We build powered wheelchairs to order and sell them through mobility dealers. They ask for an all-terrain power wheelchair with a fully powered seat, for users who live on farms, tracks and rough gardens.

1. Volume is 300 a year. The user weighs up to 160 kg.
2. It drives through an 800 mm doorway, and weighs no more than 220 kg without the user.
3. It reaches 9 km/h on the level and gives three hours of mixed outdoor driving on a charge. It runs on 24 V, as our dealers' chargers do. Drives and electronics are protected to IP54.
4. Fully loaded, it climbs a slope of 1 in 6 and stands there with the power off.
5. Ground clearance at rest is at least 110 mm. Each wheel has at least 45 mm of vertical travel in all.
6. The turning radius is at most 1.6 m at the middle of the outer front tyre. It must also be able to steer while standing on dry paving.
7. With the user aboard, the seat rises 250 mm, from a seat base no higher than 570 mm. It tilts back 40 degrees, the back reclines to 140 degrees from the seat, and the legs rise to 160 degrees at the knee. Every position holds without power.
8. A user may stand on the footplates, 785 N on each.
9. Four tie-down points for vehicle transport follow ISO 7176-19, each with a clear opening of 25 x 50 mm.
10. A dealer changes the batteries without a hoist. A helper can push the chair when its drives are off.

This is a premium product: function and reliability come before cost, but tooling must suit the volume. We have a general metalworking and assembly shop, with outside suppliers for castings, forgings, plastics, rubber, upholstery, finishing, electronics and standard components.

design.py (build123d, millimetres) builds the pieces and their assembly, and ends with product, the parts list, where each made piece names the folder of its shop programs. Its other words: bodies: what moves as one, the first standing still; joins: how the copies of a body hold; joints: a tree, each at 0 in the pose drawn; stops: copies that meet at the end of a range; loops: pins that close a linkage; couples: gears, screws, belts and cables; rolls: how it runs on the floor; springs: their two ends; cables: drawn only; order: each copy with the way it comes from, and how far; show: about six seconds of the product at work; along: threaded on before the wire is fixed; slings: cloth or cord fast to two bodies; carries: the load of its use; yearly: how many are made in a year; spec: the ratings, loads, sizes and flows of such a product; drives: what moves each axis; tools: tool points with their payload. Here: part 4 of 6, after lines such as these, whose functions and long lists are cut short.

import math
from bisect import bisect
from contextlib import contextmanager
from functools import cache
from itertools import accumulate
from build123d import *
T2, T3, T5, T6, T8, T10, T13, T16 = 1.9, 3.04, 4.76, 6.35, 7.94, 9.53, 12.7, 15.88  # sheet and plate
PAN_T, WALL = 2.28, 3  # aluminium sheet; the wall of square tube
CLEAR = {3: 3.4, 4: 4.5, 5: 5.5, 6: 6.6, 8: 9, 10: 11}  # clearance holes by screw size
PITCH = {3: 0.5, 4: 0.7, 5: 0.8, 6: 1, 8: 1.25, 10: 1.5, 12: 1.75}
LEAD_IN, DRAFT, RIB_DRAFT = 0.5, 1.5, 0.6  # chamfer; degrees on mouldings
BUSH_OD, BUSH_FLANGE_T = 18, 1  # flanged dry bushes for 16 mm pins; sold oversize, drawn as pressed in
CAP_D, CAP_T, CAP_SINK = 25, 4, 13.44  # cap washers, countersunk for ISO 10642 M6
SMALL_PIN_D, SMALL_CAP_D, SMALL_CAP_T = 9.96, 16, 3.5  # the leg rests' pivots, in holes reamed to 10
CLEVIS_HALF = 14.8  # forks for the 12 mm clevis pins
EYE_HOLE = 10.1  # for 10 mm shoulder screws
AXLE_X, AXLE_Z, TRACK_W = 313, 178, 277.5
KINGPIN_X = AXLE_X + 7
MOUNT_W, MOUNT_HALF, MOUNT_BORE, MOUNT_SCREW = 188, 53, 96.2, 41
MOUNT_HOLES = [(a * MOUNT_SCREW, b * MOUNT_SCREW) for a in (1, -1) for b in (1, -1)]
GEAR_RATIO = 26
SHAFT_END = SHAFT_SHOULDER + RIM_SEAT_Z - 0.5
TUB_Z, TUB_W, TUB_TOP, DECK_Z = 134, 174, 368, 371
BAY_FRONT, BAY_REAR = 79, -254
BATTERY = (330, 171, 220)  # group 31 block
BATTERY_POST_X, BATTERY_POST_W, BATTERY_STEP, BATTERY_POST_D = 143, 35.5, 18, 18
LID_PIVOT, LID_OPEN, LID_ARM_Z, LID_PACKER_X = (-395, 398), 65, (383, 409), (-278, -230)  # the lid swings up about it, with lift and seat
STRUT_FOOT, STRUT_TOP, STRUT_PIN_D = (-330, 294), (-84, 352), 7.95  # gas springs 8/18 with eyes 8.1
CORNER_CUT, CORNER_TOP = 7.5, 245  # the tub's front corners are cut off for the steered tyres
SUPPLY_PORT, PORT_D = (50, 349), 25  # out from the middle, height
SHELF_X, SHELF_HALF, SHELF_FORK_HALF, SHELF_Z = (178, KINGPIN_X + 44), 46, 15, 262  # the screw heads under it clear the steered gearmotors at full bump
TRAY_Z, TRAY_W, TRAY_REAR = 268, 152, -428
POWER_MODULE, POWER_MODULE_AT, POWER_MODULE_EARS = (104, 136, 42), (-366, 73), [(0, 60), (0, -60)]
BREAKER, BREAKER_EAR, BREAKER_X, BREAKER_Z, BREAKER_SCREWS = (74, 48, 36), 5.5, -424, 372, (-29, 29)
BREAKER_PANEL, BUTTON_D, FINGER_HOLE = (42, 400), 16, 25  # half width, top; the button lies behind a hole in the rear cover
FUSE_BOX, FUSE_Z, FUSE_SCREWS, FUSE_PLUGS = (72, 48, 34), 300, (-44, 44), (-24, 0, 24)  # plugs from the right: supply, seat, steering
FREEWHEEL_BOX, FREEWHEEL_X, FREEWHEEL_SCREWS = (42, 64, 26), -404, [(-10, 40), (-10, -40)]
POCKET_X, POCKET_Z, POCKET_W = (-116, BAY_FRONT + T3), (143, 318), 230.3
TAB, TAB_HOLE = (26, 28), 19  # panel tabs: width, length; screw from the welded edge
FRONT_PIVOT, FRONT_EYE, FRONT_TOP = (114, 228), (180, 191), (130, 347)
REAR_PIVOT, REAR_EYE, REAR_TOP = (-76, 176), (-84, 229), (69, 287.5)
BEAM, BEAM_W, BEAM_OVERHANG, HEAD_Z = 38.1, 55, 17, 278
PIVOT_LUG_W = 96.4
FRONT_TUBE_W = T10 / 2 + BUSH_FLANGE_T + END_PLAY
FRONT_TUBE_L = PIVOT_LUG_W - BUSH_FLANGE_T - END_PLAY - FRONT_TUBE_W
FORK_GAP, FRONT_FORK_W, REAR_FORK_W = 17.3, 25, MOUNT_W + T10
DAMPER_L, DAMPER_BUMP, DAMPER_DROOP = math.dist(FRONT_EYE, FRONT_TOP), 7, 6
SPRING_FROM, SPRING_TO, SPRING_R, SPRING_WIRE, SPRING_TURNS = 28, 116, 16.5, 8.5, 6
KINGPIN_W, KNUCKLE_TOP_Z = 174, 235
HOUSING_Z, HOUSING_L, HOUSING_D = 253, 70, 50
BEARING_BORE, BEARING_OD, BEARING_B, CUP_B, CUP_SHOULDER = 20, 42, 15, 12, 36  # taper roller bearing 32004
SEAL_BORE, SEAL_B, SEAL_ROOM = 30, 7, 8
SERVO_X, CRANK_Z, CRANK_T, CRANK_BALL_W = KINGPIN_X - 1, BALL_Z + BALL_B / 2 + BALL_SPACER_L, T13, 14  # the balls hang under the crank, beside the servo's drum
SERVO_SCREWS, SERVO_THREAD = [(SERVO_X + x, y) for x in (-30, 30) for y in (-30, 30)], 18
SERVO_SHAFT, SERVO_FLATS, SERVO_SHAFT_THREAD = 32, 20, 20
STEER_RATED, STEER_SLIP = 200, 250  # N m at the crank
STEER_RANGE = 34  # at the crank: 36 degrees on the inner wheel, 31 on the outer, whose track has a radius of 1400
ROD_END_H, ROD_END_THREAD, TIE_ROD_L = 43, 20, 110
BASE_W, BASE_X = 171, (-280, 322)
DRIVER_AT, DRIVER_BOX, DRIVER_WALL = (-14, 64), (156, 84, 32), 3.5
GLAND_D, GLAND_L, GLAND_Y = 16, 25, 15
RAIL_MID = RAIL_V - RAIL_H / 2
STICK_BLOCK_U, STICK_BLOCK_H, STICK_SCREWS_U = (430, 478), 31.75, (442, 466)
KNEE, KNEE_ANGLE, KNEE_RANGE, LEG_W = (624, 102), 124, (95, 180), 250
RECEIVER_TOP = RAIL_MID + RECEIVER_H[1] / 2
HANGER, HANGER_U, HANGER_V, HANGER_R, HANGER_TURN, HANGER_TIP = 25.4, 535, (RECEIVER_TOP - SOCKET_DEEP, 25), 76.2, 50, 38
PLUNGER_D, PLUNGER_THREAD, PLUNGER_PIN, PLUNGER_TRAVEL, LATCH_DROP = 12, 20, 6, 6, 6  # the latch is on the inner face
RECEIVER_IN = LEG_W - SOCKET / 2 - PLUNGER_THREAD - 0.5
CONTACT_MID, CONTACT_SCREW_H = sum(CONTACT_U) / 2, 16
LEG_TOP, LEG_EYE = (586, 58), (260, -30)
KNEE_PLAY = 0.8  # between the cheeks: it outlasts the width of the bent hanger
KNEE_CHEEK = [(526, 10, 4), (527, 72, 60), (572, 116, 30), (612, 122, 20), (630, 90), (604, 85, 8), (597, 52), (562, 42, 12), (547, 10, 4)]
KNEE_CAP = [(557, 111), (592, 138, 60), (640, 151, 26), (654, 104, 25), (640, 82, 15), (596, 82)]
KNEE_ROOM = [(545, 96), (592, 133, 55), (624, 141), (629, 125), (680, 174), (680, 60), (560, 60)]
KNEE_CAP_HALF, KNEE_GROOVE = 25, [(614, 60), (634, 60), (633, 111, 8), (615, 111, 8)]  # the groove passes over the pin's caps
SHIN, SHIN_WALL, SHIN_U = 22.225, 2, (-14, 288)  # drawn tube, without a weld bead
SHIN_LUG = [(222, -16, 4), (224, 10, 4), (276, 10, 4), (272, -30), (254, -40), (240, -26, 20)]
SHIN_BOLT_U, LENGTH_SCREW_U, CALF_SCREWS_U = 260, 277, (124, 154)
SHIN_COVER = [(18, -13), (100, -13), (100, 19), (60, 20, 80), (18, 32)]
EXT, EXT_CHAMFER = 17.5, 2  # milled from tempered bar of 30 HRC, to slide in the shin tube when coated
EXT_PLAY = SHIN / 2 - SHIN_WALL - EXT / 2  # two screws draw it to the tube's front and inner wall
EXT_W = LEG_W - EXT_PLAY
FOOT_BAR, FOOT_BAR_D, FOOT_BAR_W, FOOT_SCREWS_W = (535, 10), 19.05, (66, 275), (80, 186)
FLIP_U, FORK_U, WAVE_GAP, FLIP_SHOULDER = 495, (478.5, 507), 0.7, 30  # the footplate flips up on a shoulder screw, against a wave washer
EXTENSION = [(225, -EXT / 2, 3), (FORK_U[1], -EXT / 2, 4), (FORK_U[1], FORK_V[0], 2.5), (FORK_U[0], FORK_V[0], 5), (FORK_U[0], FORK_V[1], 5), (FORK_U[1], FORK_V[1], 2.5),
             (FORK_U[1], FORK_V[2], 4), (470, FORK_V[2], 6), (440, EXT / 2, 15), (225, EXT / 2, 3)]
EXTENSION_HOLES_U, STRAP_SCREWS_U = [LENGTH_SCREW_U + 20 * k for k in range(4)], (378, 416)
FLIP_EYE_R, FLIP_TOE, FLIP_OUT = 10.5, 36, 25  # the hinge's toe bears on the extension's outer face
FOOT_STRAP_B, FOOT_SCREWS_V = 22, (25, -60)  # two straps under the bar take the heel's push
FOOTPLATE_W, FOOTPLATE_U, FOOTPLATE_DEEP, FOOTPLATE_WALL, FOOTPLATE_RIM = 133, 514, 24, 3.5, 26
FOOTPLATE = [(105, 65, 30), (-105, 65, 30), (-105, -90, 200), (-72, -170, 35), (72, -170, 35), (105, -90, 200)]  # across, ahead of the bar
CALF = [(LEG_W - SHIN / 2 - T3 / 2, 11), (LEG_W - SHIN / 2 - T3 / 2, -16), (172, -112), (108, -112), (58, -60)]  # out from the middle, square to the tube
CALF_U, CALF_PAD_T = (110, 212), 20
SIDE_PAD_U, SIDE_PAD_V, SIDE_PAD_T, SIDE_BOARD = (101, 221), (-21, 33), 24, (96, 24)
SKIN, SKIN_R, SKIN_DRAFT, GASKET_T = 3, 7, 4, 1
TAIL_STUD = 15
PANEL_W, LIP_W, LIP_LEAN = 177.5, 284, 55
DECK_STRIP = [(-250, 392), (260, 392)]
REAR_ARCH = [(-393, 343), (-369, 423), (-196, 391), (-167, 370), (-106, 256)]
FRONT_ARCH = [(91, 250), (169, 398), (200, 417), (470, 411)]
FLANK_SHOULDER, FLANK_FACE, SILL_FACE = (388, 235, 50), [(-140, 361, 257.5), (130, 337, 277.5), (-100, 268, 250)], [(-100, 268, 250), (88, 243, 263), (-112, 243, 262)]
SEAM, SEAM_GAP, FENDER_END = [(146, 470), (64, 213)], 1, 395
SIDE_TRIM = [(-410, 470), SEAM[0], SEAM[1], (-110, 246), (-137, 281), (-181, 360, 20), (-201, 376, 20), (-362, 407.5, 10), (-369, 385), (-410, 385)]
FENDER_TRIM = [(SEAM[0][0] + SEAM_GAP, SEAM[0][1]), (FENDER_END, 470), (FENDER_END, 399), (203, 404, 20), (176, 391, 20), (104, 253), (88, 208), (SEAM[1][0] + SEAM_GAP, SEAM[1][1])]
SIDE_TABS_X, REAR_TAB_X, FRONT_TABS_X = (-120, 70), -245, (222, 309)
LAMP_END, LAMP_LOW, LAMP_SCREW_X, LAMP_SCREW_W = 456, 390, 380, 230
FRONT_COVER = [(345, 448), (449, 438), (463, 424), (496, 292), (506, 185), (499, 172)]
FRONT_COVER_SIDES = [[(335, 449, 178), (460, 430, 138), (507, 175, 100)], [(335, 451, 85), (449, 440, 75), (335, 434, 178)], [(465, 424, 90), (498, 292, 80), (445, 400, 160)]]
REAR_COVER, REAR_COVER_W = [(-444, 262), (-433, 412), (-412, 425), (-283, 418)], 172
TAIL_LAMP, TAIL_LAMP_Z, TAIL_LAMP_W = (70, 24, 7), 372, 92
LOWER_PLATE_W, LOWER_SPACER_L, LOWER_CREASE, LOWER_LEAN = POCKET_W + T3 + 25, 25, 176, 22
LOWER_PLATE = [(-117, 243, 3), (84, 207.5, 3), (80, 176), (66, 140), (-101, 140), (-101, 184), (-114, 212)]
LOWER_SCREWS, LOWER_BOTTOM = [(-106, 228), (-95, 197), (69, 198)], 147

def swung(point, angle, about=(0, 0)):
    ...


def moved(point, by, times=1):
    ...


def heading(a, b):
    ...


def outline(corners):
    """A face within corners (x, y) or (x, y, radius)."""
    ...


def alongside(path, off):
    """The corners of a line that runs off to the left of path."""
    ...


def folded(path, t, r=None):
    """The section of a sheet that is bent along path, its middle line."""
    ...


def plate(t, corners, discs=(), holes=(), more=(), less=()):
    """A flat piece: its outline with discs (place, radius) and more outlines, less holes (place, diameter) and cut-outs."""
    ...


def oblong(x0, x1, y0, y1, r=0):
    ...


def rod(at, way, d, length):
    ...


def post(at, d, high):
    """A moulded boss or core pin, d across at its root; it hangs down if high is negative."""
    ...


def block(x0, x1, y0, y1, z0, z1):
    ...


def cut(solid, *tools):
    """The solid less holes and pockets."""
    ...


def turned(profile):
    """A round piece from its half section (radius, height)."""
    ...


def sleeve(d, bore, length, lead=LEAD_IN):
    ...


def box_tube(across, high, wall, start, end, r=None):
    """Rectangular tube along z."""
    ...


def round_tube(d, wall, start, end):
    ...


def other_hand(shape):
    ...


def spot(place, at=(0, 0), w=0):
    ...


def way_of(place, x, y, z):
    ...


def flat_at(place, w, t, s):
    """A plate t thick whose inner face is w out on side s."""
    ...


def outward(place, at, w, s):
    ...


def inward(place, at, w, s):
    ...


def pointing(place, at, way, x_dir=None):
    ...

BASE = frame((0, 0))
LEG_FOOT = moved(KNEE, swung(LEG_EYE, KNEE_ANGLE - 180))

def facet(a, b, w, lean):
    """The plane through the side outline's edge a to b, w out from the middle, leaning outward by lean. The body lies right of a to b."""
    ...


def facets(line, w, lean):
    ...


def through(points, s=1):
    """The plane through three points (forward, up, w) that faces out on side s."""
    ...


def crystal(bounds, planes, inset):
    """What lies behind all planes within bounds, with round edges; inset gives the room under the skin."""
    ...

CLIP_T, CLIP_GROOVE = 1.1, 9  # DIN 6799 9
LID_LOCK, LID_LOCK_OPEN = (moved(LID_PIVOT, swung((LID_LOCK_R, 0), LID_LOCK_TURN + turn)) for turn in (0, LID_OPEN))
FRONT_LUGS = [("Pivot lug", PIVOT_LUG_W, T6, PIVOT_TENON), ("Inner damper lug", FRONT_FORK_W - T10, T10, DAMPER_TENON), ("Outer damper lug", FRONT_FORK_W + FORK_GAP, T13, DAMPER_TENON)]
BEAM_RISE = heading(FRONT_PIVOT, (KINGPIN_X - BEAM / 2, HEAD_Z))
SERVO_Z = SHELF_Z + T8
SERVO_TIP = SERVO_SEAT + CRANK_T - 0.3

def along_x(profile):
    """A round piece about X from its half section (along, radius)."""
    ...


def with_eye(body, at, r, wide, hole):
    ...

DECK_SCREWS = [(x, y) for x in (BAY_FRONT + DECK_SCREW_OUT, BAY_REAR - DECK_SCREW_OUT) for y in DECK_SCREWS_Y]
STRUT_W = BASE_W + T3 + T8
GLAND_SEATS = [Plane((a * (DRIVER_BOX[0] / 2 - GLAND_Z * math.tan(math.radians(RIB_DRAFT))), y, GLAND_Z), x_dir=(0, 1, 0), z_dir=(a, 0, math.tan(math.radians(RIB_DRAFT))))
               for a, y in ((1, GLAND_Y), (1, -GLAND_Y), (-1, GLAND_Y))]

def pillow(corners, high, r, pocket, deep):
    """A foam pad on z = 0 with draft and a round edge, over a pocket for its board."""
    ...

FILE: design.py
def make_hanger():
    start, knee = (HANGER_U, HANGER_V[0]), (HANGER_U, HANGER_V[1])
    with BuildPart() as part:
        with BuildLine() as path:
            Line(start, knee)
            arc = JernArc(knee, (0, 1), HANGER_R, -HANGER_TURN)
            Line(arc @ 1, arc @ 1 + arc % 1 * HANGER_TIP)
        with BuildSketch(Plane((*start, 0), x_dir=(1, 0, 0), z_dir=(0, 1, 0))):
            RectangleRounded(HANGER, HANGER, 1.5 * WALL)
            RectangleRounded(HANGER - 2 * WALL, HANGER - 2 * WALL, 0.5 * WALL, mode=Mode.SUBTRACT)
        sweep(path=path.line)
        add(rod((HANGER_U, RAIL_MID - LATCH_DROP, -HANGER), (0, 0, 1), CLEAR[6], 2 * HANGER), mode=Mode.SUBTRACT)  # for the latch
        add(rod((HANGER_U, RECEIVER_TOP + CONTACT_SCREW_H, 0), (1, 0, 0), 4, HANGER), mode=Mode.SUBTRACT)
    return part.part


def make_knee_cheek():
    return plate(T5, KNEE_CHEEK, discs=[(KNEE, 16), (LEG_TOP, 13)], holes=[(KNEE, 10), (LEG_TOP, 10)])


def make_knee_cap():
    gap = HANGER / 2 + T5
    with BuildPart() as part:
        extrude(outline(KNEE_CAP), KNEE_CAP_HALF, both=True)
        fillet([e for e in part.edges() if abs(e.center().Z) > KNEE_CAP_HALF - 0.1 and e.center().X > 565 and e.center().Y > 82.5 and not (e.center().X < 590 and e.center().Y < 105)], 3.5)
        extrude(outline(KNEE_ROOM), gap + 0.05, both=True, mode=Mode.SUBTRACT)
        extrude(outline(KNEE_GROOVE), gap + SMALL_CAP_T + 0.3, both=True, mode=Mode.SUBTRACT)
    return part.part


KNEE_PIN_L, SHIN_PIN_L = HANGER + 2 * T5 + 0.2, SHIN + 2 * T5 + 0.2


def make_knee_pin():
    return sleeve(SMALL_PIN_D, 5, KNEE_PIN_L)


def make_shin_pin():
    return sleeve(SMALL_PIN_D, 5, SHIN_PIN_L)


def make_shin_tube():
    """Along z from the knee; the holes run along x, but for the length screw's in the front wall."""
    holes = [(0, 16), (SHIN_BOLT_U, CLEAR[6]), *((u, CLEAR[5]) for u in CALF_SCREWS_U)]
    return cut(box_tube(SHIN, SHIN, SHIN_WALL, *SHIN_U, r=2 * SHIN_WALL), *(rod((-SHIN, 0, u), (1, 0, 0), d, 2 * SHIN) for u, d in holes), rod((0, 0, LENGTH_SCREW_U), (0, -1, 0), 7, SHIN))


KNEE_SLEEVE_L = HANGER - 2 * BUSH_FLANGE_T - KNEE_PLAY


def make_knee_sleeve():
    return sleeve(15.9, 12, KNEE_SLEEVE_L, 0.3)


def make_shin_lug():
    return plate(T5, SHIN_LUG, discs=[(LEG_EYE, 13)], holes=[(LEG_EYE, 10), ((SHIN_BOLT_U, 0), 6)])


def make_shin_cover():
    with BuildPart() as part:
        extrude(outline(SHIN_COVER), SHIN / 2 + 5, both=True)
        fillet([e for e in part.edges() if abs(e.center().Z) > SHIN / 2 + 4.9 and e.center().Y > 15], 7)
        add(block(0, 120, -30, SHIN / 2, -SHIN / 2 - 0.1, SHIN / 2 + 0.1), mode=Mode.SUBTRACT)
    return part.part


LEG_L = math.dist(LEG_TOP, LEG_FOOT)


def make_leg_actuator():
    """Motor, gear and screw in line in one tube."""
    return with_eye(along_x([(7, 0), (7, 9), (15, 13.5), (122, 13.5), (122, 14), (130, 14), (130, 10.8), (200, 10.8), (200, 8.05), (70, 8.05), (70, 0)]), 0, 11, HANGER - KNEE_PLAY, 10.1)


def make_leg_rod():
    return with_eye(rod((LEG_L - 140, 0, 0), (1, 0, 0), 16, 134), LEG_L, 10, SHIN - 0.4, 10.1)


def make_leg_extension():
    with BuildPart() as part:
        extrude(outline(EXTENSION), EXT / 2, both=True)
        chamfer([edge for face in part.faces().filter_by(Axis.Z) for edge in face.edges()], EXT_CHAMFER)
        add([rod((u, -EXT, 0), (0, 1, 0), d, 2 * EXT) for d, places in ((6, EXTENSION_HOLES_U), (5, STRAP_SCREWS_U)) for u in places], mode=Mode.SUBTRACT)
        add([rod((FLIP_U, FOOT_BAR[1], 0), (0, way, 0), d, FLIP_SHOULDER) for way, d in ((1, EYE_HOLE), (-1, 8))], mode=Mode.SUBTRACT)
    return part.part


def make_foot_hinge():
    """About its pin: x along the shin, y outward. It is welded along the top of the bar."""
    foot = FOOT_BAR[0] - FOOT_BAR_D / 2 - FLIP_U
    corners = [(foot, -FLIP_EYE_R), (foot, FLIP_OUT), (-8, FLIP_OUT, 40), (-FLIP_TOE, EXT / 2 + 7, 3), (-FLIP_TOE, EXT / 2, 1), (0, EXT / 2), (0, -FLIP_EYE_R)]
    return plate(T16, corners, discs=[((0, 0), FLIP_EYE_R)], holes=[((0, 0), EYE_HOLE)])


def make_foot_bar():
    """Along z, out from the middle."""
    return turned([(0, FOOT_BAR_W[0]), (FOOT_BAR_D / 2, FOOT_BAR_W[0]), (FOOT_BAR_D / 2, FOOT_BAR_W[1] - LEAD_IN), (FOOT_BAR_D / 2 - LEAD_IN, FOOT_BAR_W[1]), (0, FOOT_BAR_W[1])])


def make_foot_strap():
    half = FOOT_STRAP_B / 2
    return plate(T8, oblong(-half, half, FOOT_SCREWS_V[1] - half, FOOT_SCREWS_V[0] + half, 6), holes=[((0, v), 6) for v in FOOT_SCREWS_V])


FOOT_RIBS = [w - FOOTPLATE_W for w in FOOT_SCREWS_W]
FOOT_SCREWS = [(x, y) for x in FOOT_RIBS for y in FOOT_SCREWS_V]
SINK_DEEP, STRAP_DROP = (CAP_SINK - CLEAR[6]) / 2, FOOT_BAR[0] + FOOT_BAR_D / 2 - FOOTPLATE_U
FOOT_FLIP = round(90 + math.degrees((FOOTPLATE_U - FLIP_U - SHIN / 2 - T5 + EXT_PLAY) / (EXT_W - FOOTPLATE_W + FOOTPLATE[0][0])), 2)  # until the sole meets the shin lug


def make_footplate():
    """The sole is z = 0, x across, y ahead of the bar: a ribbed tray with studs and a heel rim."""
    t, deep, bar = FOOTPLATE_WALL, FOOTPLATE_DEEP, FOOT_BAR[0] - FOOTPLATE_U
    shape = outline(FOOTPLATE)
    inner = Face(shape.outer_wire().offset_2d(-t))
    with BuildPart() as pockets:
        extrude(Plane.XY.offset(-t) * inner, deep, dir=(0, 0, -1), taper=-RIB_DRAFT)
        for corners, high in [*((oblong(x - 1.25, x + 1.25, -200, 100), deep) for x in (*FOOT_RIBS, 0)), *((oblong(-120, 120, y - 1.25, y + 1.25), deep - 6 - t) for y in (-110, *FOOT_SCREWS_V))]:
            extrude(Plane.XY.offset(-t) * outline(corners), high, dir=(0, 0, -1), taper=RIB_DRAFT, mode=Mode.SUBTRACT)
    with BuildPart() as part:
        extrude(shape, deep, dir=(0, 0, -1), taper=RIB_DRAFT)
        extrude(shape, FOOTPLATE_RIM, dir=(0, 0, 1), taper=RIB_DRAFT)
        extrude(Plane.YZ * outline([(80, 0), (-70, 0, 40), (-140, FOOTPLATE_RIM, 40), (-190, FOOTPLATE_RIM), (-190, -7), (-25, -deep), (80, -deep)]), 120, both=True, mode=Mode.INTERSECT)
        extrude(inner, 40, dir=(0, 0, 1), taper=-RIB_DRAFT, mode=Mode.SUBTRACT)
        add(pockets.part, mode=Mode.SUBTRACT)
        add([post((*at, -t), 14, t - STRAP_DROP) for at in FOOT_SCREWS])
        add([Pos(x, y, 0) * Solid.make_cone(3, 2, 1.5) for y in range(-140, 50, 26) for x in range(-78, 79, 26)
             if abs(x) < 92 + min(0, y + 90) * 0.5 and min(math.dist((x, y), at) for at in FOOT_SCREWS) > 12])
        add([rod((-120, 0, -bar), (1, 0, 0), FOOT_BAR_D, 240), block(-120, 120, -FOOT_BAR_D / 2, FOOT_BAR_D / 2, -deep - 1, -bar)], mode=Mode.SUBTRACT)
        add([Pos(*at) * turned([(0, 0), (CAP_SINK / 2, 0), (CLEAR[6] / 2, -SINK_DEEP), (CLEAR[6] / 2 + 0.3, -STRAP_DROP), (0, -STRAP_DROP)]) for at in FOOT_SCREWS], mode=Mode.SUBTRACT)
    return part.part


CALF_HALF, CALF_MID = (CALF_U[1] - CALF_U[0]) / 2, sum(CALF_U) / 2
CALF_SCREWS = [u - CALF_MID for u in CALF_SCREWS_U]


def make_calf_shell():
    """x out from the middle, y square to the tube, z along it; the holes serve both sides."""
    with BuildPart() as part:
        extrude(folded(CALF, T3), CALF_HALF, both=True)
        add([rod((CALF[0][0] - T3, 0, s * z), (1, 0, 0), CLEAR[5], 2 * T3) for z in CALF_SCREWS for s in (1, -1)], mode=Mode.SUBTRACT)
    return part.part


def make_calf_pad():
    path = alongside(CALF, -(T3 + CALF_PAD_T) / 2)[1:]
    path[0] = moved(path[0], swung((14, 0), heading(path[0], path[1])))
    with BuildPart() as part:
        extrude(folded(path, CALF_PAD_T, 6), CALF_HALF, both=True)
    return part.part


SIDE_MID = sum(SIDE_PAD_U) / 2


def make_side_board():
    return plate(T5, oblong(SIDE_MID - SIDE_BOARD[0] / 2, SIDE_MID + SIDE_BOARD[0] / 2, -SIDE_BOARD[1] / 2, SIDE_BOARD[1] / 2, 5), holes=[((u, 0), 5) for u in CALF_SCREWS_U])


def make_side_pad():
    """About its own middle, so that it serves both sides."""
    a, b, half = SIDE_BOARD[0] / 2 + 0.5, SIDE_BOARD[1] / 2 + 0.5, SIDE_PAD_U[1] - SIDE_MID
    return pillow(oblong(-half, half, *SIDE_PAD_V, 10), SIDE_PAD_T, 8, oblong(-a, a, -b, b, 5), T5)


# ================================================================ body
DECK_FACET = facet(*DECK_STRIP, PANEL_W, SKIN_DRAFT)
REAR_TOP_FACET = facet(*REAR_ARCH[1:3], LIP_W, SKIN_DRAFT)
FRONT_TOP_FACET = facet(*FRONT_ARCH[2:], LIP_W, SKIN_DRAFT)
PLUG_BACK = 160


def front_arch(inset):
    planes = [facet(*FRONT_ARCH[:2], LIP_W, 25), *facets(FRONT_ARCH[1:], LIP_W, SKIN_DRAFT), *facets(FRONT_ARCH, LIP_W + 1, LIP_LEAN)]
    return crystal((40, 480, 190, 480, PLUG_BACK, 292), planes, inset)


@cache
def side_plug(inset):
    """The whole side of the body as one solid: flank, sill and both wheel arches."""
    z, w, lean = FLANK_SHOULDER
    flank = crystal((-240, 250, 190, 480, PLUG_BACK, 330), [DECK_FACET, facet((0, z), (1, z), w, lean), through(FLANK_FACE)], inset)
    sill = crystal((-150, 130, 189, 290, PLUG_BACK + 1, 330), [through(SILL_FACE)], inset)
    planes = [*facets(REAR_ARCH[:-1], LIP_W, SKIN_DRAFT), facet(*REAR_ARCH[-2:], LIP_W - 6, 35), *facets(REAR_ARCH, LIP_W + 1, LIP_LEAN)]
    return flank.fuse(sill, crystal((-420, 0, 232, 480, PLUG_BACK + 2, 292), planes, inset), front_arch(inset))


def on_facet(plane, x, w):
    """Where a screw stands on a top facet: z is its normal, y points outward."""
    up = plane.origin.Y - (plane.z_dir.X * (x - plane.origin.X) + plane.z_dir.Z * (w - plane.origin.Z)) / plane.z_dir.Y
    return Plane((x, up, w), x_dir=-plane.x_dir, z_dir=plane.z_dir)


TAB_SCREW_W = BASE_W + T3 + SKIN * math.sin(math.radians(SKIN_DRAFT)) + (TAB_HOLE + T5 * math.tan(math.radians(SKIN_DRAFT))) * math.cos(math.radians(SKIN_DRAFT))
SIDE_SCREWS = [on_facet(REAR_TOP_FACET, REAR_TAB_X, TAB_SCREW_W), *(on_facet(DECK_FACET, x, TAB_SCREW_W) for x in SIDE_TABS_X)]
FENDER_SCREWS = [on_facet(FRONT_TOP_FACET, x, TAB_SCREW_W) for x in FRONT_TABS_X]
LAMP_SCREWS = [on_facet(FRONT_TOP_FACET, LAMP_SCREW_X, LAMP_SCREW_W + a * 28) for a in (1, -1)]


def screw_holes(planes, d=CLEAR[5], deep=SKIN):
    return [rod(p.origin + p.z_dir, -p.z_dir, d, deep + 1.5) for p in planes]


def side_skin(trim, screws):
    with BuildPart() as part:
        add(side_plug(0))
        extrude(Plane.XY.offset(PANEL_W) * outline(trim), 150, mode=Mode.INTERSECT)
        add(side_plug(SKIN), mode=Mode.SUBTRACT)
        add(screw_holes(screws), mode=Mode.SUBTRACT)
    return part.part


@cache
def make_right_side_panel():
    return side_skin(SIDE_TRIM, SIDE_SCREWS)


def make_left_side_panel():
    return other_hand(make_right_side_panel())


@cache
def make_right_fender():
    return side_skin(FENDER_TRIM, FENDER_SCREWS + LAMP_SCREWS)


def make_left_fender():
    return other_hand(make_right_fender())


@cache
def make_right_headlamp():
    """It ends the fender, and reaches under it with a tongue."""
    with BuildPart() as part:
        add(front_arch(0))
        extrude(Plane.XY.offset(PANEL_W - 6) * outline([(FENDER_END + 0.8, 440), (LAMP_END - 18, 440), (LAMP_END, LAMP_LOW, 6), (FENDER_END + 0.8, LAMP_LOW + 10)]), 150, mode=Mode.INTERSECT)
        add(front_arch(SKIN) & block(LAMP_SCREW_X - 10, FENDER_END + 5, 400, 440, LAMP_SCREW_W - 40, LAMP_SCREW_W + 40))
        add(screw_holes(LAMP_SCREWS, 5, 11), mode=Mode.SUBTRACT)
    return part.part


def make_left_headlamp():
    return other_hand(make_right_headlamp())


def cover_frame(line):
    """An end cover is drawn over its trim plane, which runs from the first corner of its outline to the last."""
    nx, ny = swung((1, 0), heading(line[0], line[-1]) + 90)
    return Plane((*line[0], 0), x_dir=(0, 0, 1), z_dir=(nx, ny, 0))


FRONT_TRIM, REAR_TRIM = cover_frame(FRONT_COVER), cover_frame(REAR_COVER)


def cover_plug(trim, planes, inset):
    floor = Plane(trim.offset(-2 * SKIN_R - 12).origin, z_dir=-trim.z_dir)
    return trim.location.inverse() * crystal((-600, 600, 50, 600, -250, 250), [*planes, floor], inset)


@cache
def front_plug(inset):
    return cover_plug(FRONT_TRIM, facets(FRONT_COVER, 0, 0) + [through(points, s) for points in FRONT_COVER_SIDES for s in (1, -1)], inset)


@cache
def rear_plug(inset):
    lean = math.tan(math.radians(SKIN_DRAFT + 1))
    sides = [Plane(REAR_TRIM.origin + Vector(0, 0, s * REAR_COVER_W), z_dir=Vector(0, 0, s) + REAR_TRIM.z_dir * lean) for s in (1, -1)]
    return cover_plug(REAR_TRIM, facets(REAR_COVER, 0, 0) + sides, inset)


def on_cover(line, k, along, w, s):
    """A place on facet k of an end cover: z is its normal, y points to side s."""
    plane = facet(line[k], line[k + 1], w, 0)
    return Plane(plane.origin + plane.x_dir * along, x_dir=Vector(0, 0, s).cross(plane.z_dir), z_dir=plane.z_dir)


FRONT_COVER_SCREWS = [on_cover(FRONT_COVER, k, along, s * (T10 / 2 + TAB_HOLE), s) for k, along in ((0, 74), (3, 52)) for s in (1, -1)]
REAR_COVER_SCREWS = [on_cover(REAR_COVER, k, along, s * (TRAY_W - T3 - TAB_HOLE), -s) for k, along in ((0, 50), (2, 80)) for s in (1, -1)]
TAIL_LAMPS = [on_cover(REAR_COVER, 0, TAIL_LAMP_Z - REAR_COVER[0][1], s * TAIL_LAMP_W, s) for s in (1, -1)]
BREAKER_HOLE = on_cover(REAR_COVER, 0, BREAKER_Z - REAR_COVER[0][1], 0, 1)


def end_cover(plug, trim, holes):
    with BuildPart() as part:
        add(plug(0))
        add(plug(SKIN), mode=Mode.SUBTRACT)
        split(bisect_by=Plane.XY)
        add([trim.location.inverse() * hole for hole in holes], mode=Mode.SUBTRACT)
    return part.part


def make_front_cover():
    return end_cover(front_plug, FRONT_TRIM, screw_holes(FRONT_COVER_SCREWS))


def make_rear_cover():
    return end_cover(rear_plug, REAR_TRIM, screw_holes(REAR_COVER_SCREWS) + screw_holes(TAIL_LAMPS, 10.5) + screw_holes([BREAKER_HOLE], FINGER_HOLE))


def make_panel_washer():
    return round_tube(11, 3, 0, GASKET_T)


def make_tail_lamp_gasket():
    long, wide, _ = TAIL_LAMP
    return plate(GASKET_T, oblong(-wide / 2, wide / 2, -long / 2, long / 2, wide / 2 - 1), holes=[((0, 0), 10)])


def make_tail_lamp():
    long, wide, high = TAIL_LAMP
    with BuildPart() as part:
        with BuildSketch():
            SlotOverall(long, wide, rotation=90)
        extrude(amount=high)
        fillet(part.faces().sort_by(Axis.Z)[-1].edges(), 4)
        add(rod((0, 0, 0), (0, 0, -1), 10, TAIL_STUD))
    return part.part

def make_right_lower_plate():
    w = LOWER_PLATE_W + T2 / 2
    foot = (LOWER_BOTTOM, w - (LOWER_CREASE - LOWER_BOTTOM) * math.tan(math.radians(LOWER_LEAN)))
    with BuildPart() as part:
        extrude(Plane.YZ * folded([(260, w), (LOWER_CREASE, w), foot], T2), 150, both=True)
        extrude(outline(LOWER_PLATE), 300, mode=Mode.INTERSECT)
        add([rod((*at, LOWER_PLATE_W), (0, 0, 1), CLEAR[5], T2) for at in LOWER_SCREWS], mode=Mode.SUBTRACT)
    return part.part


def make_left_lower_plate():
    return other_hand(make_right_lower_plate())


def make_plate_spacer():  # tapped M5
    return sleeve(12, 5, LOWER_SPACER_L)


# ================================================================ the list of pieces
PIECES, PLACES, BODIES, JOINS, STEPS = {}, {}, {}, [], [[]]
JOINTS, LOOPS, COUPLES, SPRINGS, STOPS, DRIVES, ROLLING = [], [], [], [], [], [], []
BLACK, BLUE, RIM_GREY, BLACK_PLASTIC, CLOTH, BRIGHT = "#2a2a2a paint", "#1f4fb5 paint", "#a9a8a2 paint", "#262626 plastic", "#161616 rubber", "zinc steel"
BLACK_FLAKE = "#303030 zinc flake"


def made(material, finish, *names):
    PIECES.update({name: {"folder": name.lower().replace(" ", "_"), "material": material, "finish": finish} for name in names})


def bought(what, **parts):
    """A unit as sold; each of its parts has (material, finish, grams, *threads)."""
    for key, (material, finish, grams, *threads) in parts.items():
        PIECES[key.replace("_", " ").capitalize()] = {"bought": what, "material": material, "finish": finish, "grams": grams, **({"threads": threads} if threads else {})}


def standard(name, what, finish=BLACK_FLAKE):
    PIECES[name] = {"bought": what, "finish": finish}
    return name


def thread(d, at, way, deep, male=False):
    return {"male": male, "d": d, "pitch": PITCH[d], "from": tuple(at), "to": tuple(Vector(at) + Vector(way) * deep)}


UP, DOWN, AHEAD, BEHIND, RIGHT, LEFT = (0, 0, 1), (0, 0, -1), (1, 0, 0), (-1, 0, 0), (0, -1, 0), (0, 1, 0)
made("structural steel S355", BLACK, "Bulkhead doubler", "Plate spacer", "Keel", "Servo shelf", "Pivot lug", "Inner damper lug", "Outer damper lug",
     "Pivot pad", "Inner damper boss", "Outer damper boss", "Panel tab", "Arm beam", "Arm head", "Kingpin housing", "Front pivot tube",
     "Rear pivot tube", "Inner damper crank", "Outer damper crank", "Rear damper horn", "Rear arm", "Knuckle plate", "Knuckle top", "Steering post", "Steering crank")
made("structural steel S355", BLACK, "Base cross tube", "Foot lug", "Hook bar", "Tie down web", "Tie down plate", "Drive rib", "Lower track", "Upper track", "Inner leg", "Right outer leg", "Left outer leg",
     "Torque tube", "Torque fin", "Lift lug", "Lower roller stud", "Upper roller stud", "Tilt roller stud", "Lift lever", "Lever hub", "Lift link", "Upper cheek", "Upper cross tube", "Tapped rod lug",
     "Plain rod lug", "Track bridge", "Track tie", "Tilt link", "Tilt tie bar")
made("structural steel S355", BLACK, "Right seat bearer", "Left seat bearer", "Axle lug", "Tilt boss", "Seat cross tube", "Seat rail", "Rail sleeve", "Accessory plate", "Right hinge plate", "Left hinge plate", "Inner hinge plate", "Back plate", "Curved link",
     "Arm bracket", "Cane", "Cane boss", "Cane plate", "Arm pin", "Head foot", "Head socket", "Head post", "Head link", "Head lug", "Head plate", "Arm plate", "Arm hub", "Arm rail",
     "Tapped sleeve", "Hanger", "Knee cheek", "Shin tube", "Knee sleeve", "Shin lug", "Foot hinge", "Foot bar", "Foot strap")
made("structural steel S355", BLACK, "Clamp bar", "Lid arm", "Lid packer", "Lid boss", "Strut lug", "Strut pin", "Strut post")
made("mild steel S235", BLACK, "Battery tub", "Front bulkhead", "Rear bulkhead", "Module tray", "Right arm pocket", "Left arm pocket", "Lift base", "Tub corner", "Breaker panel",
     "Module bracket", "Arm board", "Side board", "Right lower plate", "Left lower plate")
made("steel C45", BRIGHT, "Front pivot sleeve", "Rear pivot sleeve", "Scissor pin", "Rib pin", "Back pin", "Foot shaft", "Shoulder shaft", "Tilt pin", "Tilt axle", "Recline sleeve", "Knee pin", "Shin pin")
made("free-cutting steel 11SMnPb30", BRIGHT, "Cap washer", "Kingpin collar", "Kingpin spacer", "Ball spacer")
made("free-cutting steel 11SMnPb30", BLACK, "Black cap washer", "Small cap washer", "Arm cap")
made("alloy steel 42CrMo4", BRIGHT, "Kingpin")
made("alloy steel 42CrMo4", BLACK, "Leg extension")
made("structural steel S355", BRIGHT, "End washer")
made("phosphor bronze", "bronze", "Roller")
made("acetal (POM)", BLACK_PLASTIC, "Shoulder spacer")
made("aluminium A356", RIM_GREY, "Rim")
made("aluminium 5052-H32", RIM_GREY, "Bead ring")
made("aluminium 5052-H32", BLACK, "Seat pan", "Back shell", "Calf shell", "Driver lid")
made("aluminium 6061-T6", BLACK, "Right leg receiver", "Left leg receiver", "Joystick block", "Joystick bar")
made("aluminium 6063-T6", BLACK, "Back beam")
made("ABS", BLUE, "Right side panel", "Left side panel", "Right fender", "Left fender")
made("ABS", BLACK_PLASTIC, "Front cover", "Rear cover")
made("ASA", "#a9a8a2 plastic", "Hub cap")
made("ASA", BLACK_PLASTIC, "Right arm cover", "Left arm cover")
made("PC-ABS V0", BLACK_PLASTIC, "Driver box")
made("PA6-GF30", BLACK_PLASTIC, "Footplate")
made("foam", "#262626 rubber", "Knee cap", "Shin cover")
made("foam", CLOTH, "Seat cushion", "Back pad", "Head pad", "Arm pad", "Calf pad", "Side pad", "Battery buffer")
made("rubber EPDM", "black rubber", "Driver gasket", "Rest pad", "Battery pad")
made("FR4", "green plastic", "Steering board")
made("structural steel S355", BLACK, "Keel brace", "Damper pad")
PIECES["Driver box"]["threads"] = [{**thread(10, seat.origin, -seat.z_dir, DRIVER_WALL), "d": GLAND_D} for seat in GLAND_SEATS]  # M16 x 1.5

for name, s in (("Right leg receiver", 1), ("Left leg receiver", -1)):
    PIECES[name]["threads"] = [{**thread(PLUNGER_D, (HANGER_U, -LATCH_DROP, s * RECEIVER_IN), (0, 0, s), PLUNGER_THREAD), "pitch": 1.5}]

STEEL, ALLOY = "steel C45", "aluminium A380"
bought("pneumatic knobby tyre 145/70-6 with tube and bent valve TR87, 0.25 bar", tyre=("rubber", "#1c1c1c rubber", 2300))
bought(f"in-line planetary gearbox motor 24 V 700 W, {GEAR_RATIO}:1, IP54, suppressed, with speed encoder, keyed socket and spring brake 4 N m with cable release",
       gear_case=(ALLOY, BLACK, 1900, *(thread(8, (*at, 0), DOWN, 10) for at in MOUNT_HOLES)), output_shaft=(STEEL, "steel", 1700, thread(10, (0, 0, SHAFT_END), DOWN, 24)),
       drive_motor=(STEEL, BLACK, 2300), armature=(STEEL, "copper", 1700), parking_brake=(STEEL, BLACK, 600))
bought(f"steering servo 24 V 250 W, 4500 rpm, worm and planetary gear 600:1, {STEER_RATED} N m, IP65, with spring brake 0.5 N m (24 V 0.6 A opens it), overload slip coupling {STEER_SLIP} N m, "
       "absolute encoder on the output, end stops, keyed sockets and a hexagon socket for winding by hand",
       steering_servo=(ALLOY, BLACK, 4100, *(thread(10, (x - SERVO_X, y, 0), UP, SERVO_THREAD) for x, y in SERVO_SCREWS)),
       servo_output=(STEEL, "steel", 900, thread(10, (0, 0, SERVO_TIP), DOWN, SERVO_SHAFT_THREAD)))
bought("coil-over damper, 164 between eyes, stroke 13, 350 N/mm, preloaded to 850 N, with end buffers",
       damper_body=(ALLOY, BLACK, 220), damper_rod=(STEEL, "chrome", 140), damper_spring=("spring steel", "#b8922e paint", 270))
bought("lithium iron phosphate battery 12 V 100 Ah, group 31, for two in series, 150 A, 240 A for 10 s, IP54, M8 terminals, with handles",
       battery=("PP", "#4a4a4a plastic", 12500, *(thread(8, (a * BATTERY_POST_X, BATTERY_POST_W, BATTERY[2] - 4), DOWN, 16) for a in (1, -1))))
bought("battery link with slow-blow fuse 32 V 175 A in a closed holder, for M8 terminals 100 apart", fuse_link=("copper", BLACK_PLASTIC, 70))
bought("cranked cable lug 50 mm2 for M8, tinned", cable_lug=("copper", "zinc steel", 15))
bought("insulating boot for an 18 mm battery terminal", terminal_boot=("rubber EPDM", "black rubber", 7))
bought("gas spring with eyes 8/18, stroke 150, length 385, 750 N", gas_spring_tube=("mild steel S235", BLACK, 133), gas_spring_rod=(STEEL, "chrome", 95))
bought("wheelchair power module 24 V, 2 x 120 A, with brake outputs and main relay, IP54", power_module=(ALLOY, BLACK, 1200))
bought("seating and lighting module 24 V, 6 x 15 A, IP54", seat_module=(ALLOY, BLACK, 650))
bought("thermal circuit breaker 24 V 150 A with push button to cut off and reset, panel mount, IP67", circuit_breaker=("bakelite", BLACK_PLASTIC, 130))
bought("fuse box 24 V with 70 A relay and blade fuses of 40 A and 20 A under a clipped lid, keyed plugs, IP54", fuse_box=("PA6", BLACK_PLASTIC, 150))
bought("freewheel lever for four Bowden cables, with a detent at each end and a switch that bars driving, IP54", freewheel_case=("PA6-GF30", BLACK_PLASTIC, 110), freewheel_lever=(STEEL, "#b01818 plastic", 50))
bought("joystick module 24 V with colour screen, on/off stop switch and charging socket, IP54",
       joystick_module=("PC-ABS", BLACK_PLASTIC, 520, *(thread(5, (u, 0, 0), UP, 12) for u in STICK_SCREWS_U)), joystick_lever=("rubber", CLOTH, 25))
bought("in-line bus plug, 4 poles, keyed, IP54", bus_plug=("PA6", BLACK_PLASTIC, 30))
bought("cable chain 28 x 20, pitch 19.5, bend radius 40, snap-open, with end brackets", cable_chain=("PA6", BLACK_PLASTIC, 140))
PIECES["Cable chain"]["flexible"] = True
for hand in ("right", "left"):
    bought(f"LED headlamp with indicator, {hand}, 24 V 5 W, IP67",
           **{f"{hand}_headlamp": ("PC", "#3a3a3c plastic", 160, *(thread(5, (p.origin.X, p.origin.Y, p.origin.Z * (1 if hand == "right" else -1)),
                                                                         (-p.z_dir.X, -p.z_dir.Y, -p.z_dir.Z * (1 if hand == "right" else -1)), 11) for p in LAMP_SCREWS))})
bought("LED tail lamp with indicator 24 V 2 W, M10 stud, IP67", tail_lamp=("PC", "#b01818 plastic", 25, thread(10, (0, 0, 0), DOWN, TAIL_STUD, male=True)), tail_lamp_gasket=("rubber", "black rubber", 2))
bought("EPDM washer 5 x 11 x 1", panel_washer=("rubber EPDM", "black rubber", 0.1))
ACTUATOR = "electric linear actuator 24 V, {} N, self-locking, stroke {}, with end switches and encoder, IP54"
bought(ACTUATOR.format(8000, 140) + ", motor below", lift_actuator=(ALLOY, BLACK, 2300), lift_rod=(STEEL, "chrome", 400))
bought(ACTUATOR.format(10000, 140) + ", motor beside, holds 15 kN", tilt_actuator=(ALLOY, BLACK, 2100), tilt_rod=(STEEL, "chrome", 400))
bought(ACTUATOR.format(8000, 65), recline_actuator=(ALLOY, BLACK, 1200), recline_rod=(STEEL, "chrome", 250))
bought(ACTUATOR.format(2000, 85) + ", 216 to 301 between eyes, in line, steel tube and screw with a bronze nut, holds 8 kN",
       leg_actuator=(STEEL, BLACK, 720), leg_rod=(STEEL, "blackened steel", 180))
bought("rod end with M10 socket, steel on PTFE, bore 10, 14 kN", rod_end=(STEEL, BRIGHT, 55, thread(10, (ROD_END_H, 0, 0), BEHIND, ROD_END_THREAD)), rod_end_ball=(STEEL, "chrome", 17))
bought("shoulder screw 10 x 30, M8, ISO 7379, 12.9", shoulder_screw=("alloy steel 42CrMo4", BLACK_FLAKE, 33, thread(8, (0, 0, 0), DOWN, 13, male=True)))
bought("shoulder screw 10 x 40, M8, ISO 7379, 12.9", long_shoulder_screw=("alloy steel 42CrMo4", BLACK_FLAKE, 39, thread(8, (0, 0, 0), DOWN, 13, male=True)))
bought("flanged plain bush 16 x 18 x 9, flange 24, steel-backed PTFE", pivot_bush=(STEEL, "bronze", 5))
bought("flanged plain bush 16 x 18 x 7, flange 24, steel-backed PTFE", short_pivot_bush=(STEEL, "bronze", 4))
bought("flanged plain bush 10 x 12 x 7, flange 18, steel-backed PTFE", knee_bush=(STEEL, "bronze", 3))
bought("flanged plain bush 20 x 23 x 11.5, flange 30, steel-backed PTFE", arm_bush=(STEEL, "bronze", 11))
bought("index plunger M12x1.5, pin 6, travel 6, no rest position",
       plunger_body=(STEEL, BRIGHT, 16, {**thread(PLUNGER_D, (0, 0, -1), DOWN, PLUNGER_THREAD - 1, male=True), "pitch": 1.5}), plunger_pin=(STEEL, BLACK_PLASTIC, 16))
bought("docking socket with six spring contacts, 24 V 8 A, IP54", leg_socket=("PA6", BLACK_PLASTIC, 15))
bought("docking plug with six contact pads, 24 V 8 A, IP54", leg_plug=("PA6", BLACK_PLASTIC, 22))
bought("wrapped plain bush 12 x 14 x 12, steel-backed PTFE", link_bush=(STEEL, "bronze", 4))
bought("clevis pin 12 x 34 with groove for an E-clip, hardened", clevis_pin=("alloy steel 42CrMo4", BRIGHT, 35))
bought("clevis pin 12 x 43 with groove for an E-clip, hardened", long_clevis_pin=("alloy steel 42CrMo4", BRIGHT, 44))
bought("taper roller bearing 32004, 20 x 42 x 15, static rating 27 kN", bearing_cone=("bearing steel 100Cr6", "steel", 62), bearing_cup=("bearing steel 100Cr6", "steel", 36))
bought("radial shaft seal 30 x 42 x 7, NBR", kingpin_seal=("rubber NBR", "black rubber", 8))
bought("star knob 32, M6x12 stud, DIN 6336", star_knob=("PA6", BLACK_PLASTIC, 16, thread(6, (0, 0, 0), DOWN, 12, male=True)))
bought("rubber push-in grommet for a 25 mm hole, 25 x 19, 3 mm panel", grommet=("rubber", "black rubber", 3))
PIECES["Grommet"]["flexible"] = True
for name, size in (("cane", "dia. 25.4"), ("seat_rail", "35 x 25.4"), ("arm_rail", "25.4 x 25.4")):
    bought(f"tube end plug for tube {size}", **{f"{name}_plug": ("HDPE", BLACK_PLASTIC, 3)})
standard("Weld nut", "ISO4032 M10", BLACK)  # unplated, coated with its weldment
standard("Terminal screw", "ISO7380 M8x12", BRIGHT)
standard("Washer", "ISO7089 M5")
standard("Wave washer", "DIN137 M10", "stainless steel")
standard("Pin clip", "DIN6799 9", "stainless steel")
standard("Knob nut", "ISO4032 M6", BLACK)
standard("Cable gland", "GLAND M16", BLACK_PLASTIC)


def button(d, length, lock="thread lock"):
    return standard(f"Button screw M{d}x{length}, {lock}", f"ISO7380 M{d}x{length}")


def cap_screw(d, length, lock="thread lock"):
    return standard(f"Cap screw M{d}x{length}, {lock}", f"ISO4762 M{d}x{length}")


def countersunk(length, bright=True, d=6):
    return standard(f"{'Bright' if bright else 'Black'} countersunk screw M{d}x{length}, thread lock", f"ISO10642 M{d}x{length}", BRIGHT if bright else BLACK_FLAKE)


def tapping(d, length):
    return standard(f"Tapping screw {d}x{length}", f"TAPPING {d}x{length}")


def lock_nut(d):
    return standard(f"Lock nut M{d}", f"ISO7040 M{d}")


def thin_nut(d):
    return standard(f"Thin nut M{d}", f"ISO4035 M{d}", BRIGHT)


def stud(d, length):
    return standard(f"Threaded rod M{d}x{length}", f"ROD M{d}x{length}", BRIGHT)


def pin(d, length, finish=BRIGHT):
    name = f"Grooved pin {d}x{length}"
    PIECES[name] = {"bought": f"grooved pin {d} x {length}, half-length grooves, ISO 8745", "material": STEEL, "finish": finish, "grams": round(d * d * length / 162)}
    return name


# ================================================================ putting pieces in their places, in the order of assembly
SIDES, WORLD = {1: "right", -1: "left"}, Location()


def out(s):
    return (0, -s, 0)


def copy_at(piece, body, place):
    PLACES.setdefault(piece, []).append(place)
    name = f"{piece}-{len(PLACES[piece])}"
    BODIES.setdefault(body, []).append(name)
    return name


def step(names, way, travel, then=None):
    """The copies come in from way; then is a further move on the way out, or a list of them."""
    if not STEPS[-1]:
        STEPS[-1].append({"put": names})
    elif then:
        STEPS[-1].append({"put": names, "path": [tuple(Vector(way) * travel), *(then if isinstance(then, list) else [then])]})
    else:
        STEPS[-1].append({"put": names, "from": way, "travel": travel})


def put(piece, body, *places, way=None, travel=80, then=None, **joins):
    """Copies come in along their own z unless way is given; joins name what each is welded, pressed or glued to."""
    names, ways = [copy_at(piece, body, place) for place in places], {}
    for name, place in zip(names, places):
        ways.setdefault(way or way_of(place, 0, 0, 1), []).append(name)
        JOINS.extend([name, other, kind] for kind, others in joins.items() for other in others)
    for each, together in ways.items():
        step(together, each, travel, then)
    return names


def put_unit(parts, way, travel=150, then=None):
    names = [copy_at(*part) for part in parts]
    step(names, way, travel, then)
    return names


@contextmanager
def group(name, way, travel=300, then=None):
    STEPS.append([])
    yield
    steps = STEPS.pop()
    STEPS[0].append({"group": name, "steps": steps})
    step(["@" + name], way, travel, then)


def capped(body, *places, screw=16, bright=True, travel=30):
    """A cap washer and its countersunk screw on a pin's end."""
    put("Cap washer" if bright else "Black cap washer", body, *places, travel=travel)
    put(countersunk(screw, bright), body, *(place * Pos(0, 0, CAP_T) for place in places), travel=travel)


def small_pivot(piece, body, place, length):
    """A turned pin through a fork whose middle is place, with a cap washer at each end."""
    ends = both_ends(place, (0, 0), -length / 2, length / 2)
    put(piece, body, place * Pos(0, 0, -length / 2))
    put("Small cap washer", body, *ends, travel=30)
    put(countersunk(12, False, 5), body, *(end * Pos(0, 0, SMALL_CAP_T) for end in ends), travel=30)


def clinch(d, body, sheet, *places):
    put(standard(f"Clinch nut M{d}", f"CLINCH M{d}", BRIGHT), body, *places, travel=8, press=sheet)


def clinch_studs(sheet, *places):
    for place in places:
        put(standard("Clinch stud M5x15", "STUD M5x15", BRIGHT), "chassis", place, way=way_of(place, 0, 0, -1), travel=40, press=sheet)


def clevis(body, place, clip_from, piece="Clevis pin", half=CLEVIS_HALF):
    """A clevis pin through a fork whose middle is place, and its E-clip."""
    put(piece, body, place * Pos(0, 0, half), travel=50)
    seat = place * Pos(0, 0, -half - 0.225 - CLIP_T) * Rot(0, 0, clip_from + 180)
    put("Pin clip", body, seat, way=way_of(seat, -1, 0, 0), travel=25)


def both_ends(place, at, near, far, s=1):
    """Places on the two faces of something that lies between near and far on side s, each looking away from it."""
    return [inward(place, at, near, s), outward(place, at, far, s)]


def level(x, z, t, s):
    """A level plate that is drawn as (forward, out from the middle)."""
    return Pos(x, 0, z) if s < 0 else Pos(x, 0, z + t) * Rot(180, 0, 0)


def lying(place, v, w=0):
    """On height v of a side outline, with z up."""
    return place * Pos(0, v, w) * Rot(-90, 0, 0)


def on_side(plane, s):
    origin, x_dir, z_dir = (Vector(v.X, v.Y, s * v.Z) for v in (plane.origin, plane.x_dir, plane.z_dir))
    return BASE * Plane(origin, x_dir=x_dir * s, z_dir=z_dir).location


def hinge(name, on, moves, at, axis=RIGHT, **more):
    JOINTS.append({"name": name, "type": "hinge", "on": on, "moves": moves, "at": at, "axis": axis, **more})


def slide(name, on, moves, place, **more):
    """Along the X of place."""
    JOINTS.append({"name": name, "type": "slide", "on": on, "moves": moves, "at": spot(place), "axis": way_of(place, 1, 0, 0), **more})


def loop(first, second, at, **more):
    LOOPS.append({"between": [first, second], "at": at, "axis": RIGHT, **more})


def strut(place, a, b, w):
    """X runs from a to b."""
    return place * Pos(*a, w) * Rot(0, 0, heading(a, b))


def drive(joint, by, rated, peak, speed):
    DRIVES.append({"joint": joint, "by": by, "rated": rated, "peak": peak, "speed": speed, "brake": True})


def tabs(planes, to):
    for place in planes:
        put("Panel tab", "chassis", place * Pos(0, -TAB_HOLE, -SKIN - T5), way=way_of(place, 0, 0, 1), weld=to)


# ---------------------------------------------------------------- the welded chassis
tub = put("Battery tub", "chassis", WORLD)
front_wall = put("Front bulkhead", "chassis", Pos(BAY_FRONT, 0, 0), travel=260, weld=tub)
rear_wall = put("Rear bulkhead", "chassis", Pos(BAY_REAR, 0, 0) * Rot(0, 0, 180), travel=260, weld=tub)
put("Tub corner", "chassis", *(pointing(WORLD, (BAY_FRONT - CORNER_CUT / 2, s * (TUB_W - CORNER_CUT / 2), 0), (1, s, 0), (-s, 1, 0)) for s in SIDES), weld=tub + front_wall)
put("Weld nut", "chassis", *(pointing(WORLD, (x, y, DECK_Z - T3), DOWN, LEFT) for x, y in DECK_SCREWS if x < 0), travel=20, weld=rear_wall)
clinch_studs(rear_wall, *(pointing(WORLD, (BAY_REAR, y, FUSE_Z), BEHIND) for y in FUSE_SCREWS))
doubler = put("Bulkhead doubler", "chassis", pointing(WORLD, (BAY_FRONT + T3, 0, 0), AHEAD, LEFT), weld=front_wall)
keel = put("Keel", "chassis", BASE * Pos(0, 0, -T10 / 2), way=AHEAD, weld=doubler)
shelf = put("Servo shelf", "chassis", Pos(0, 0, SHELF_Z), way=AHEAD, travel=20, then=(0, 0, 200), weld=keel)
for lug, w, t, _ in FRONT_LUGS:
    put(lug, "chassis", *(flat_at(BASE, w, t, s) for s in SIDES), way=AHEAD, travel=450, weld=doubler)
put("Keel brace", "chassis", WORLD, way=AHEAD, travel=40, then=(0, 0, 200), weld=keel + doubler + shelf)
tray = put("Module tray", "chassis", WORLD, way=BEHIND, weld=rear_wall)
clinch(5, "chassis", tray, *(pointing(WORLD, (POWER_MODULE_AT[0] + x, s * POWER_MODULE_AT[1] + y, TRAY_Z), DOWN) for s in SIDES for x, y in POWER_MODULE_EARS))
clinch_studs(tray, *(pointing(WORLD, (FREEWHEEL_X + x, y, TRAY_Z + T3), DOWN) for x, y in FREEWHEEL_SCREWS))
breaker_panel = put("Breaker panel", "chassis", pointing(WORLD, (BREAKER_X - T3, 0, 0), AHEAD, LEFT), way=BEHIND, weld=tray)
clinch_studs(breaker_panel, *(pointing(WORLD, (BREAKER_X - T3, y, BREAKER_Z), AHEAD) for y in BREAKER_SCREWS))
for s, side in SIDES.items():
    put("Lid boss", "chassis", inward(BASE, LID_PIVOT, TRAY_W - T3, s), travel=40, weld=tray)
    put("Weld nut", "chassis", inward(BASE, LID_LOCK_OPEN, TRAY_W - T3, s), travel=40, weld=tray)
    put("Strut post", "chassis", outward(BASE, STRUT_FOOT, STRUT_W, s), weld=tray)
    put("Pivot pad", "chassis", outward(BASE, REAR_PIVOT, TUB_W + T3, s), weld=tub)
    damper_pad = put("Damper pad", "chassis", flat_at(BASE, TUB_W + T3, T6, s), way=out(s), weld=tub)
    put("Inner damper boss", "chassis", outward(BASE, REAR_TOP, TUB_W + T3 + T6, s), weld=damper_pad)
    with group(f"{side} arm pocket", out(s)):
        pocket = put(f"{side.capitalize()} arm pocket", "chassis", BASE, weld=tub)
        put("Outer damper boss", "chassis", outward(BASE, REAR_TOP, REAR_FORK_W + FORK_GAP, s), way=out(-s), weld=pocket)
        put("Plate spacer", "chassis", *(outward(BASE, at, POCKET_W + T3, s) for at in LOWER_SCREWS), weld=pocket)
tabs([on_side(plane, 1) for plane in FRONT_COVER_SCREWS], keel)
tabs([on_side(plane, 1) for plane in REAR_COVER_SCREWS], tray)

put("Grommet", "chassis", *(pointing(WORLD, (BAY_REAR - T3, s * SUPPLY_PORT[0], SUPPLY_PORT[1]), BEHIND) for s in SIDES), travel=12)

# ---------------------------------------------------------------- steering servo
servo_at = Pos(SERVO_X, 0, SERVO_Z)
servo = put_unit([("Steering servo", "chassis", servo_at), ("Servo output", "steering crank", servo_at)], RIGHT, 250)
put(button(10, 25), "chassis", *(Pos(*at, SHELF_Z) * Rot(180, 0, 0) for at in SERVO_SCREWS), travel=150)
hinge("steer", "chassis", "steering crank", (SERVO_X, 0, CRANK_Z), UP, range=[-STEER_RANGE, STEER_RANGE])
STOPS.extend({"joint": "steer", "at": end, "between": servo} for end in (-STEER_RANGE, STEER_RANGE))
# As the servo steers, the power modules open the front brakes and roll those wheels round their kingpins, one forward and one back; it can also drag both while they are held.
# Without power its spring brake holds the wheels where they stand, up to the torque of the slip coupling.
drive("steer", servo, STEER_RATED, STEER_SLIP, 45)


# ---------------------------------------------------------------- suspension arms and gearmotors
def gearmotor(corner, carrier, axle, s, turn, spoke):
    flange, wheel, rotor = outward(BASE, axle, MOUNT_W, s), f"{corner} wheel", f"{corner} armature"
    case = flange * Rot(0, 0, turn)
    _, shaft, motor, armature, _ = put_unit([("Gear case", carrier, case), ("Output shaft", wheel, flange * Rot(0, 0, s * spoke)), ("Drive motor", carrier, case),
                                             ("Armature", rotor, case), ("Parking brake", carrier, case)], out(-s))
    put(cap_screw(8, 20), carrier, *(flange * Pos(*at, T10) for at in MOUNT_HOLES))
    hinge(wheel, carrier, wheel, spot(BASE, axle, s * TRACK_W), LEFT)
    hinge(rotor, carrier, rotor, spot(BASE, axle, s * MOUNT_W), LEFT)
    COUPLES.append({"follows": rotor, "drive": wheel, "ratio": GEAR_RATIO, "between": [armature, shaft], "unit": True})
    drive(wheel, [motor, armature], 45, 110, 900)


def damper(corner, pivot, eye, top, w, s, way):
    """The damper with its spring; the ends of its stroke are the arm's stops."""
    arm, body, piston, at = f"{corner} arm", f"{corner} damper", f"{corner} damper rod", strut(BASE, eye, top, s * (w + FORK_GAP / 2))
    a, b, hand = math.dist(pivot, eye), math.dist(pivot, top), math.copysign(1, heading(pivot, eye) - heading(pivot, top))
    rest, bump, droop = (math.degrees(math.acos((a * a + b * b - (math.dist(eye, top) + more) ** 2) / (2 * a * b))) for more in (0, -DAMPER_BUMP, DAMPER_DROOP))
    ends = sorted(round(hand * (angle - rest), 2) for angle in (bump, droop))
    *pair, spring = put_unit([("Damper body", body, at), ("Damper rod", piston, at), ("Damper spring", body, at * Pos(SPRING_FROM, 0, 0) * Rot(0, 90, 0))], way, 400)
    hinge(arm, "chassis", arm, spot(BASE, pivot, s * w), range=ends)
    hinge(body, arm, body, spot(at))
    slide(piston, body, piston, at)
    loop("chassis", piston, spot(at, (math.dist(eye, top), 0)))
    SPRINGS.append({"copy": spring, "from": [body, spot(at, (SPRING_FROM, 0))], "to": [piston, spot(at, (SPRING_TO, 0))]})
    STOPS.extend({"joint": arm, "at": end, "between": pair} for end in ends)


def bearing(end, arm, knuckle, housing):
    """A taper roller bearing and its seal; z points into the housing from its end."""
    way, seat = way_of(end, 0, 0, -1), end * Pos(0, 0, SEAL_ROOM)
    _, cup = put_unit([("Bearing cone", knuckle, seat), ("Bearing cup", arm, seat)], way, 60)
    JOINS.append([cup, *housing, "press"])
    put("Kingpin seal", arm, end, way=way, press=housing)


for s, side in SIDES.items():
    arm, knuckle, pin_at = f"{side} front arm", f"{side} knuckle", Pos(KINGPIN_X, -s * KINGPIN_W, 0)
    along, square = (*swung((1, 0), BEAM_RISE), 0), (*swung((0, 1), BEAM_RISE), 0)
    damper(f"{side} front", FRONT_PIVOT, FRONT_EYE, FRONT_TOP, FRONT_FORK_W, s, DOWN)
    put("Shoulder screw", "chassis", outward(BASE, FRONT_TOP, FRONT_FORK_W, s), travel=220)
    with group(arm, DOWN):
        beam = put("Arm beam", arm, pointing(BASE, (*FRONT_PIVOT, s * (BEAM_W + BEAM / 2)), along, square))
        head = put("Arm head", arm, outward(BASE, (KINGPIN_X, HEAD_Z), 0, s), way=AHEAD, weld=beam)
        housing = put("Kingpin housing", arm, pin_at * Pos(0, 0, HOUSING_Z), weld=head)
        tube = put("Front pivot tube", arm, outward(BASE, FRONT_PIVOT, FRONT_TUBE_W, s), travel=120, weld=beam)
        put("Outer damper crank", arm, flat_at(BASE, FRONT_FORK_W + FORK_GAP, T13, s), way=out(-s), weld=tube + beam)
        put("Inner damper crank", arm, flat_at(BASE, FRONT_FORK_W - T10, T10, s), way=out(-s), weld=tube)
        put("Pivot bush", arm, *both_ends(BASE, FRONT_PIVOT, FRONT_TUBE_W, FRONT_TUBE_W + FRONT_TUBE_L, s), press=tube)
        put("Front pivot sleeve", "chassis", outward(BASE, FRONT_PIVOT, T10 / 2, s), travel=120)
        bearing(pin_at * Pos(0, 0, HOUSING_Z), arm, knuckle, housing)
        put("Kingpin spacer", knuckle, pin_at * Pos(0, 0, HOUSING_Z + SEAL_ROOM + BEARING_B))
        bearing(pin_at * Pos(0, 0, HOUSING_Z + HOUSING_L) * Rot(180, 0, 0), arm, knuckle, housing)
put(stud(10, 230), "chassis", outward(BASE, FRONT_PIVOT, 115, 1), travel=350)  # class 8.8, as are all screws but the shoulder screws
put(lock_nut(10), "chassis", *(outward(BASE, FRONT_PIVOT, PIVOT_LUG_W + T6, s) for s in SIDES), travel=150)

for s, side in SIDES.items():
    put("Shoulder screw", f"{side} front arm", outward(BASE, FRONT_EYE, FRONT_FORK_W, s), travel=220)
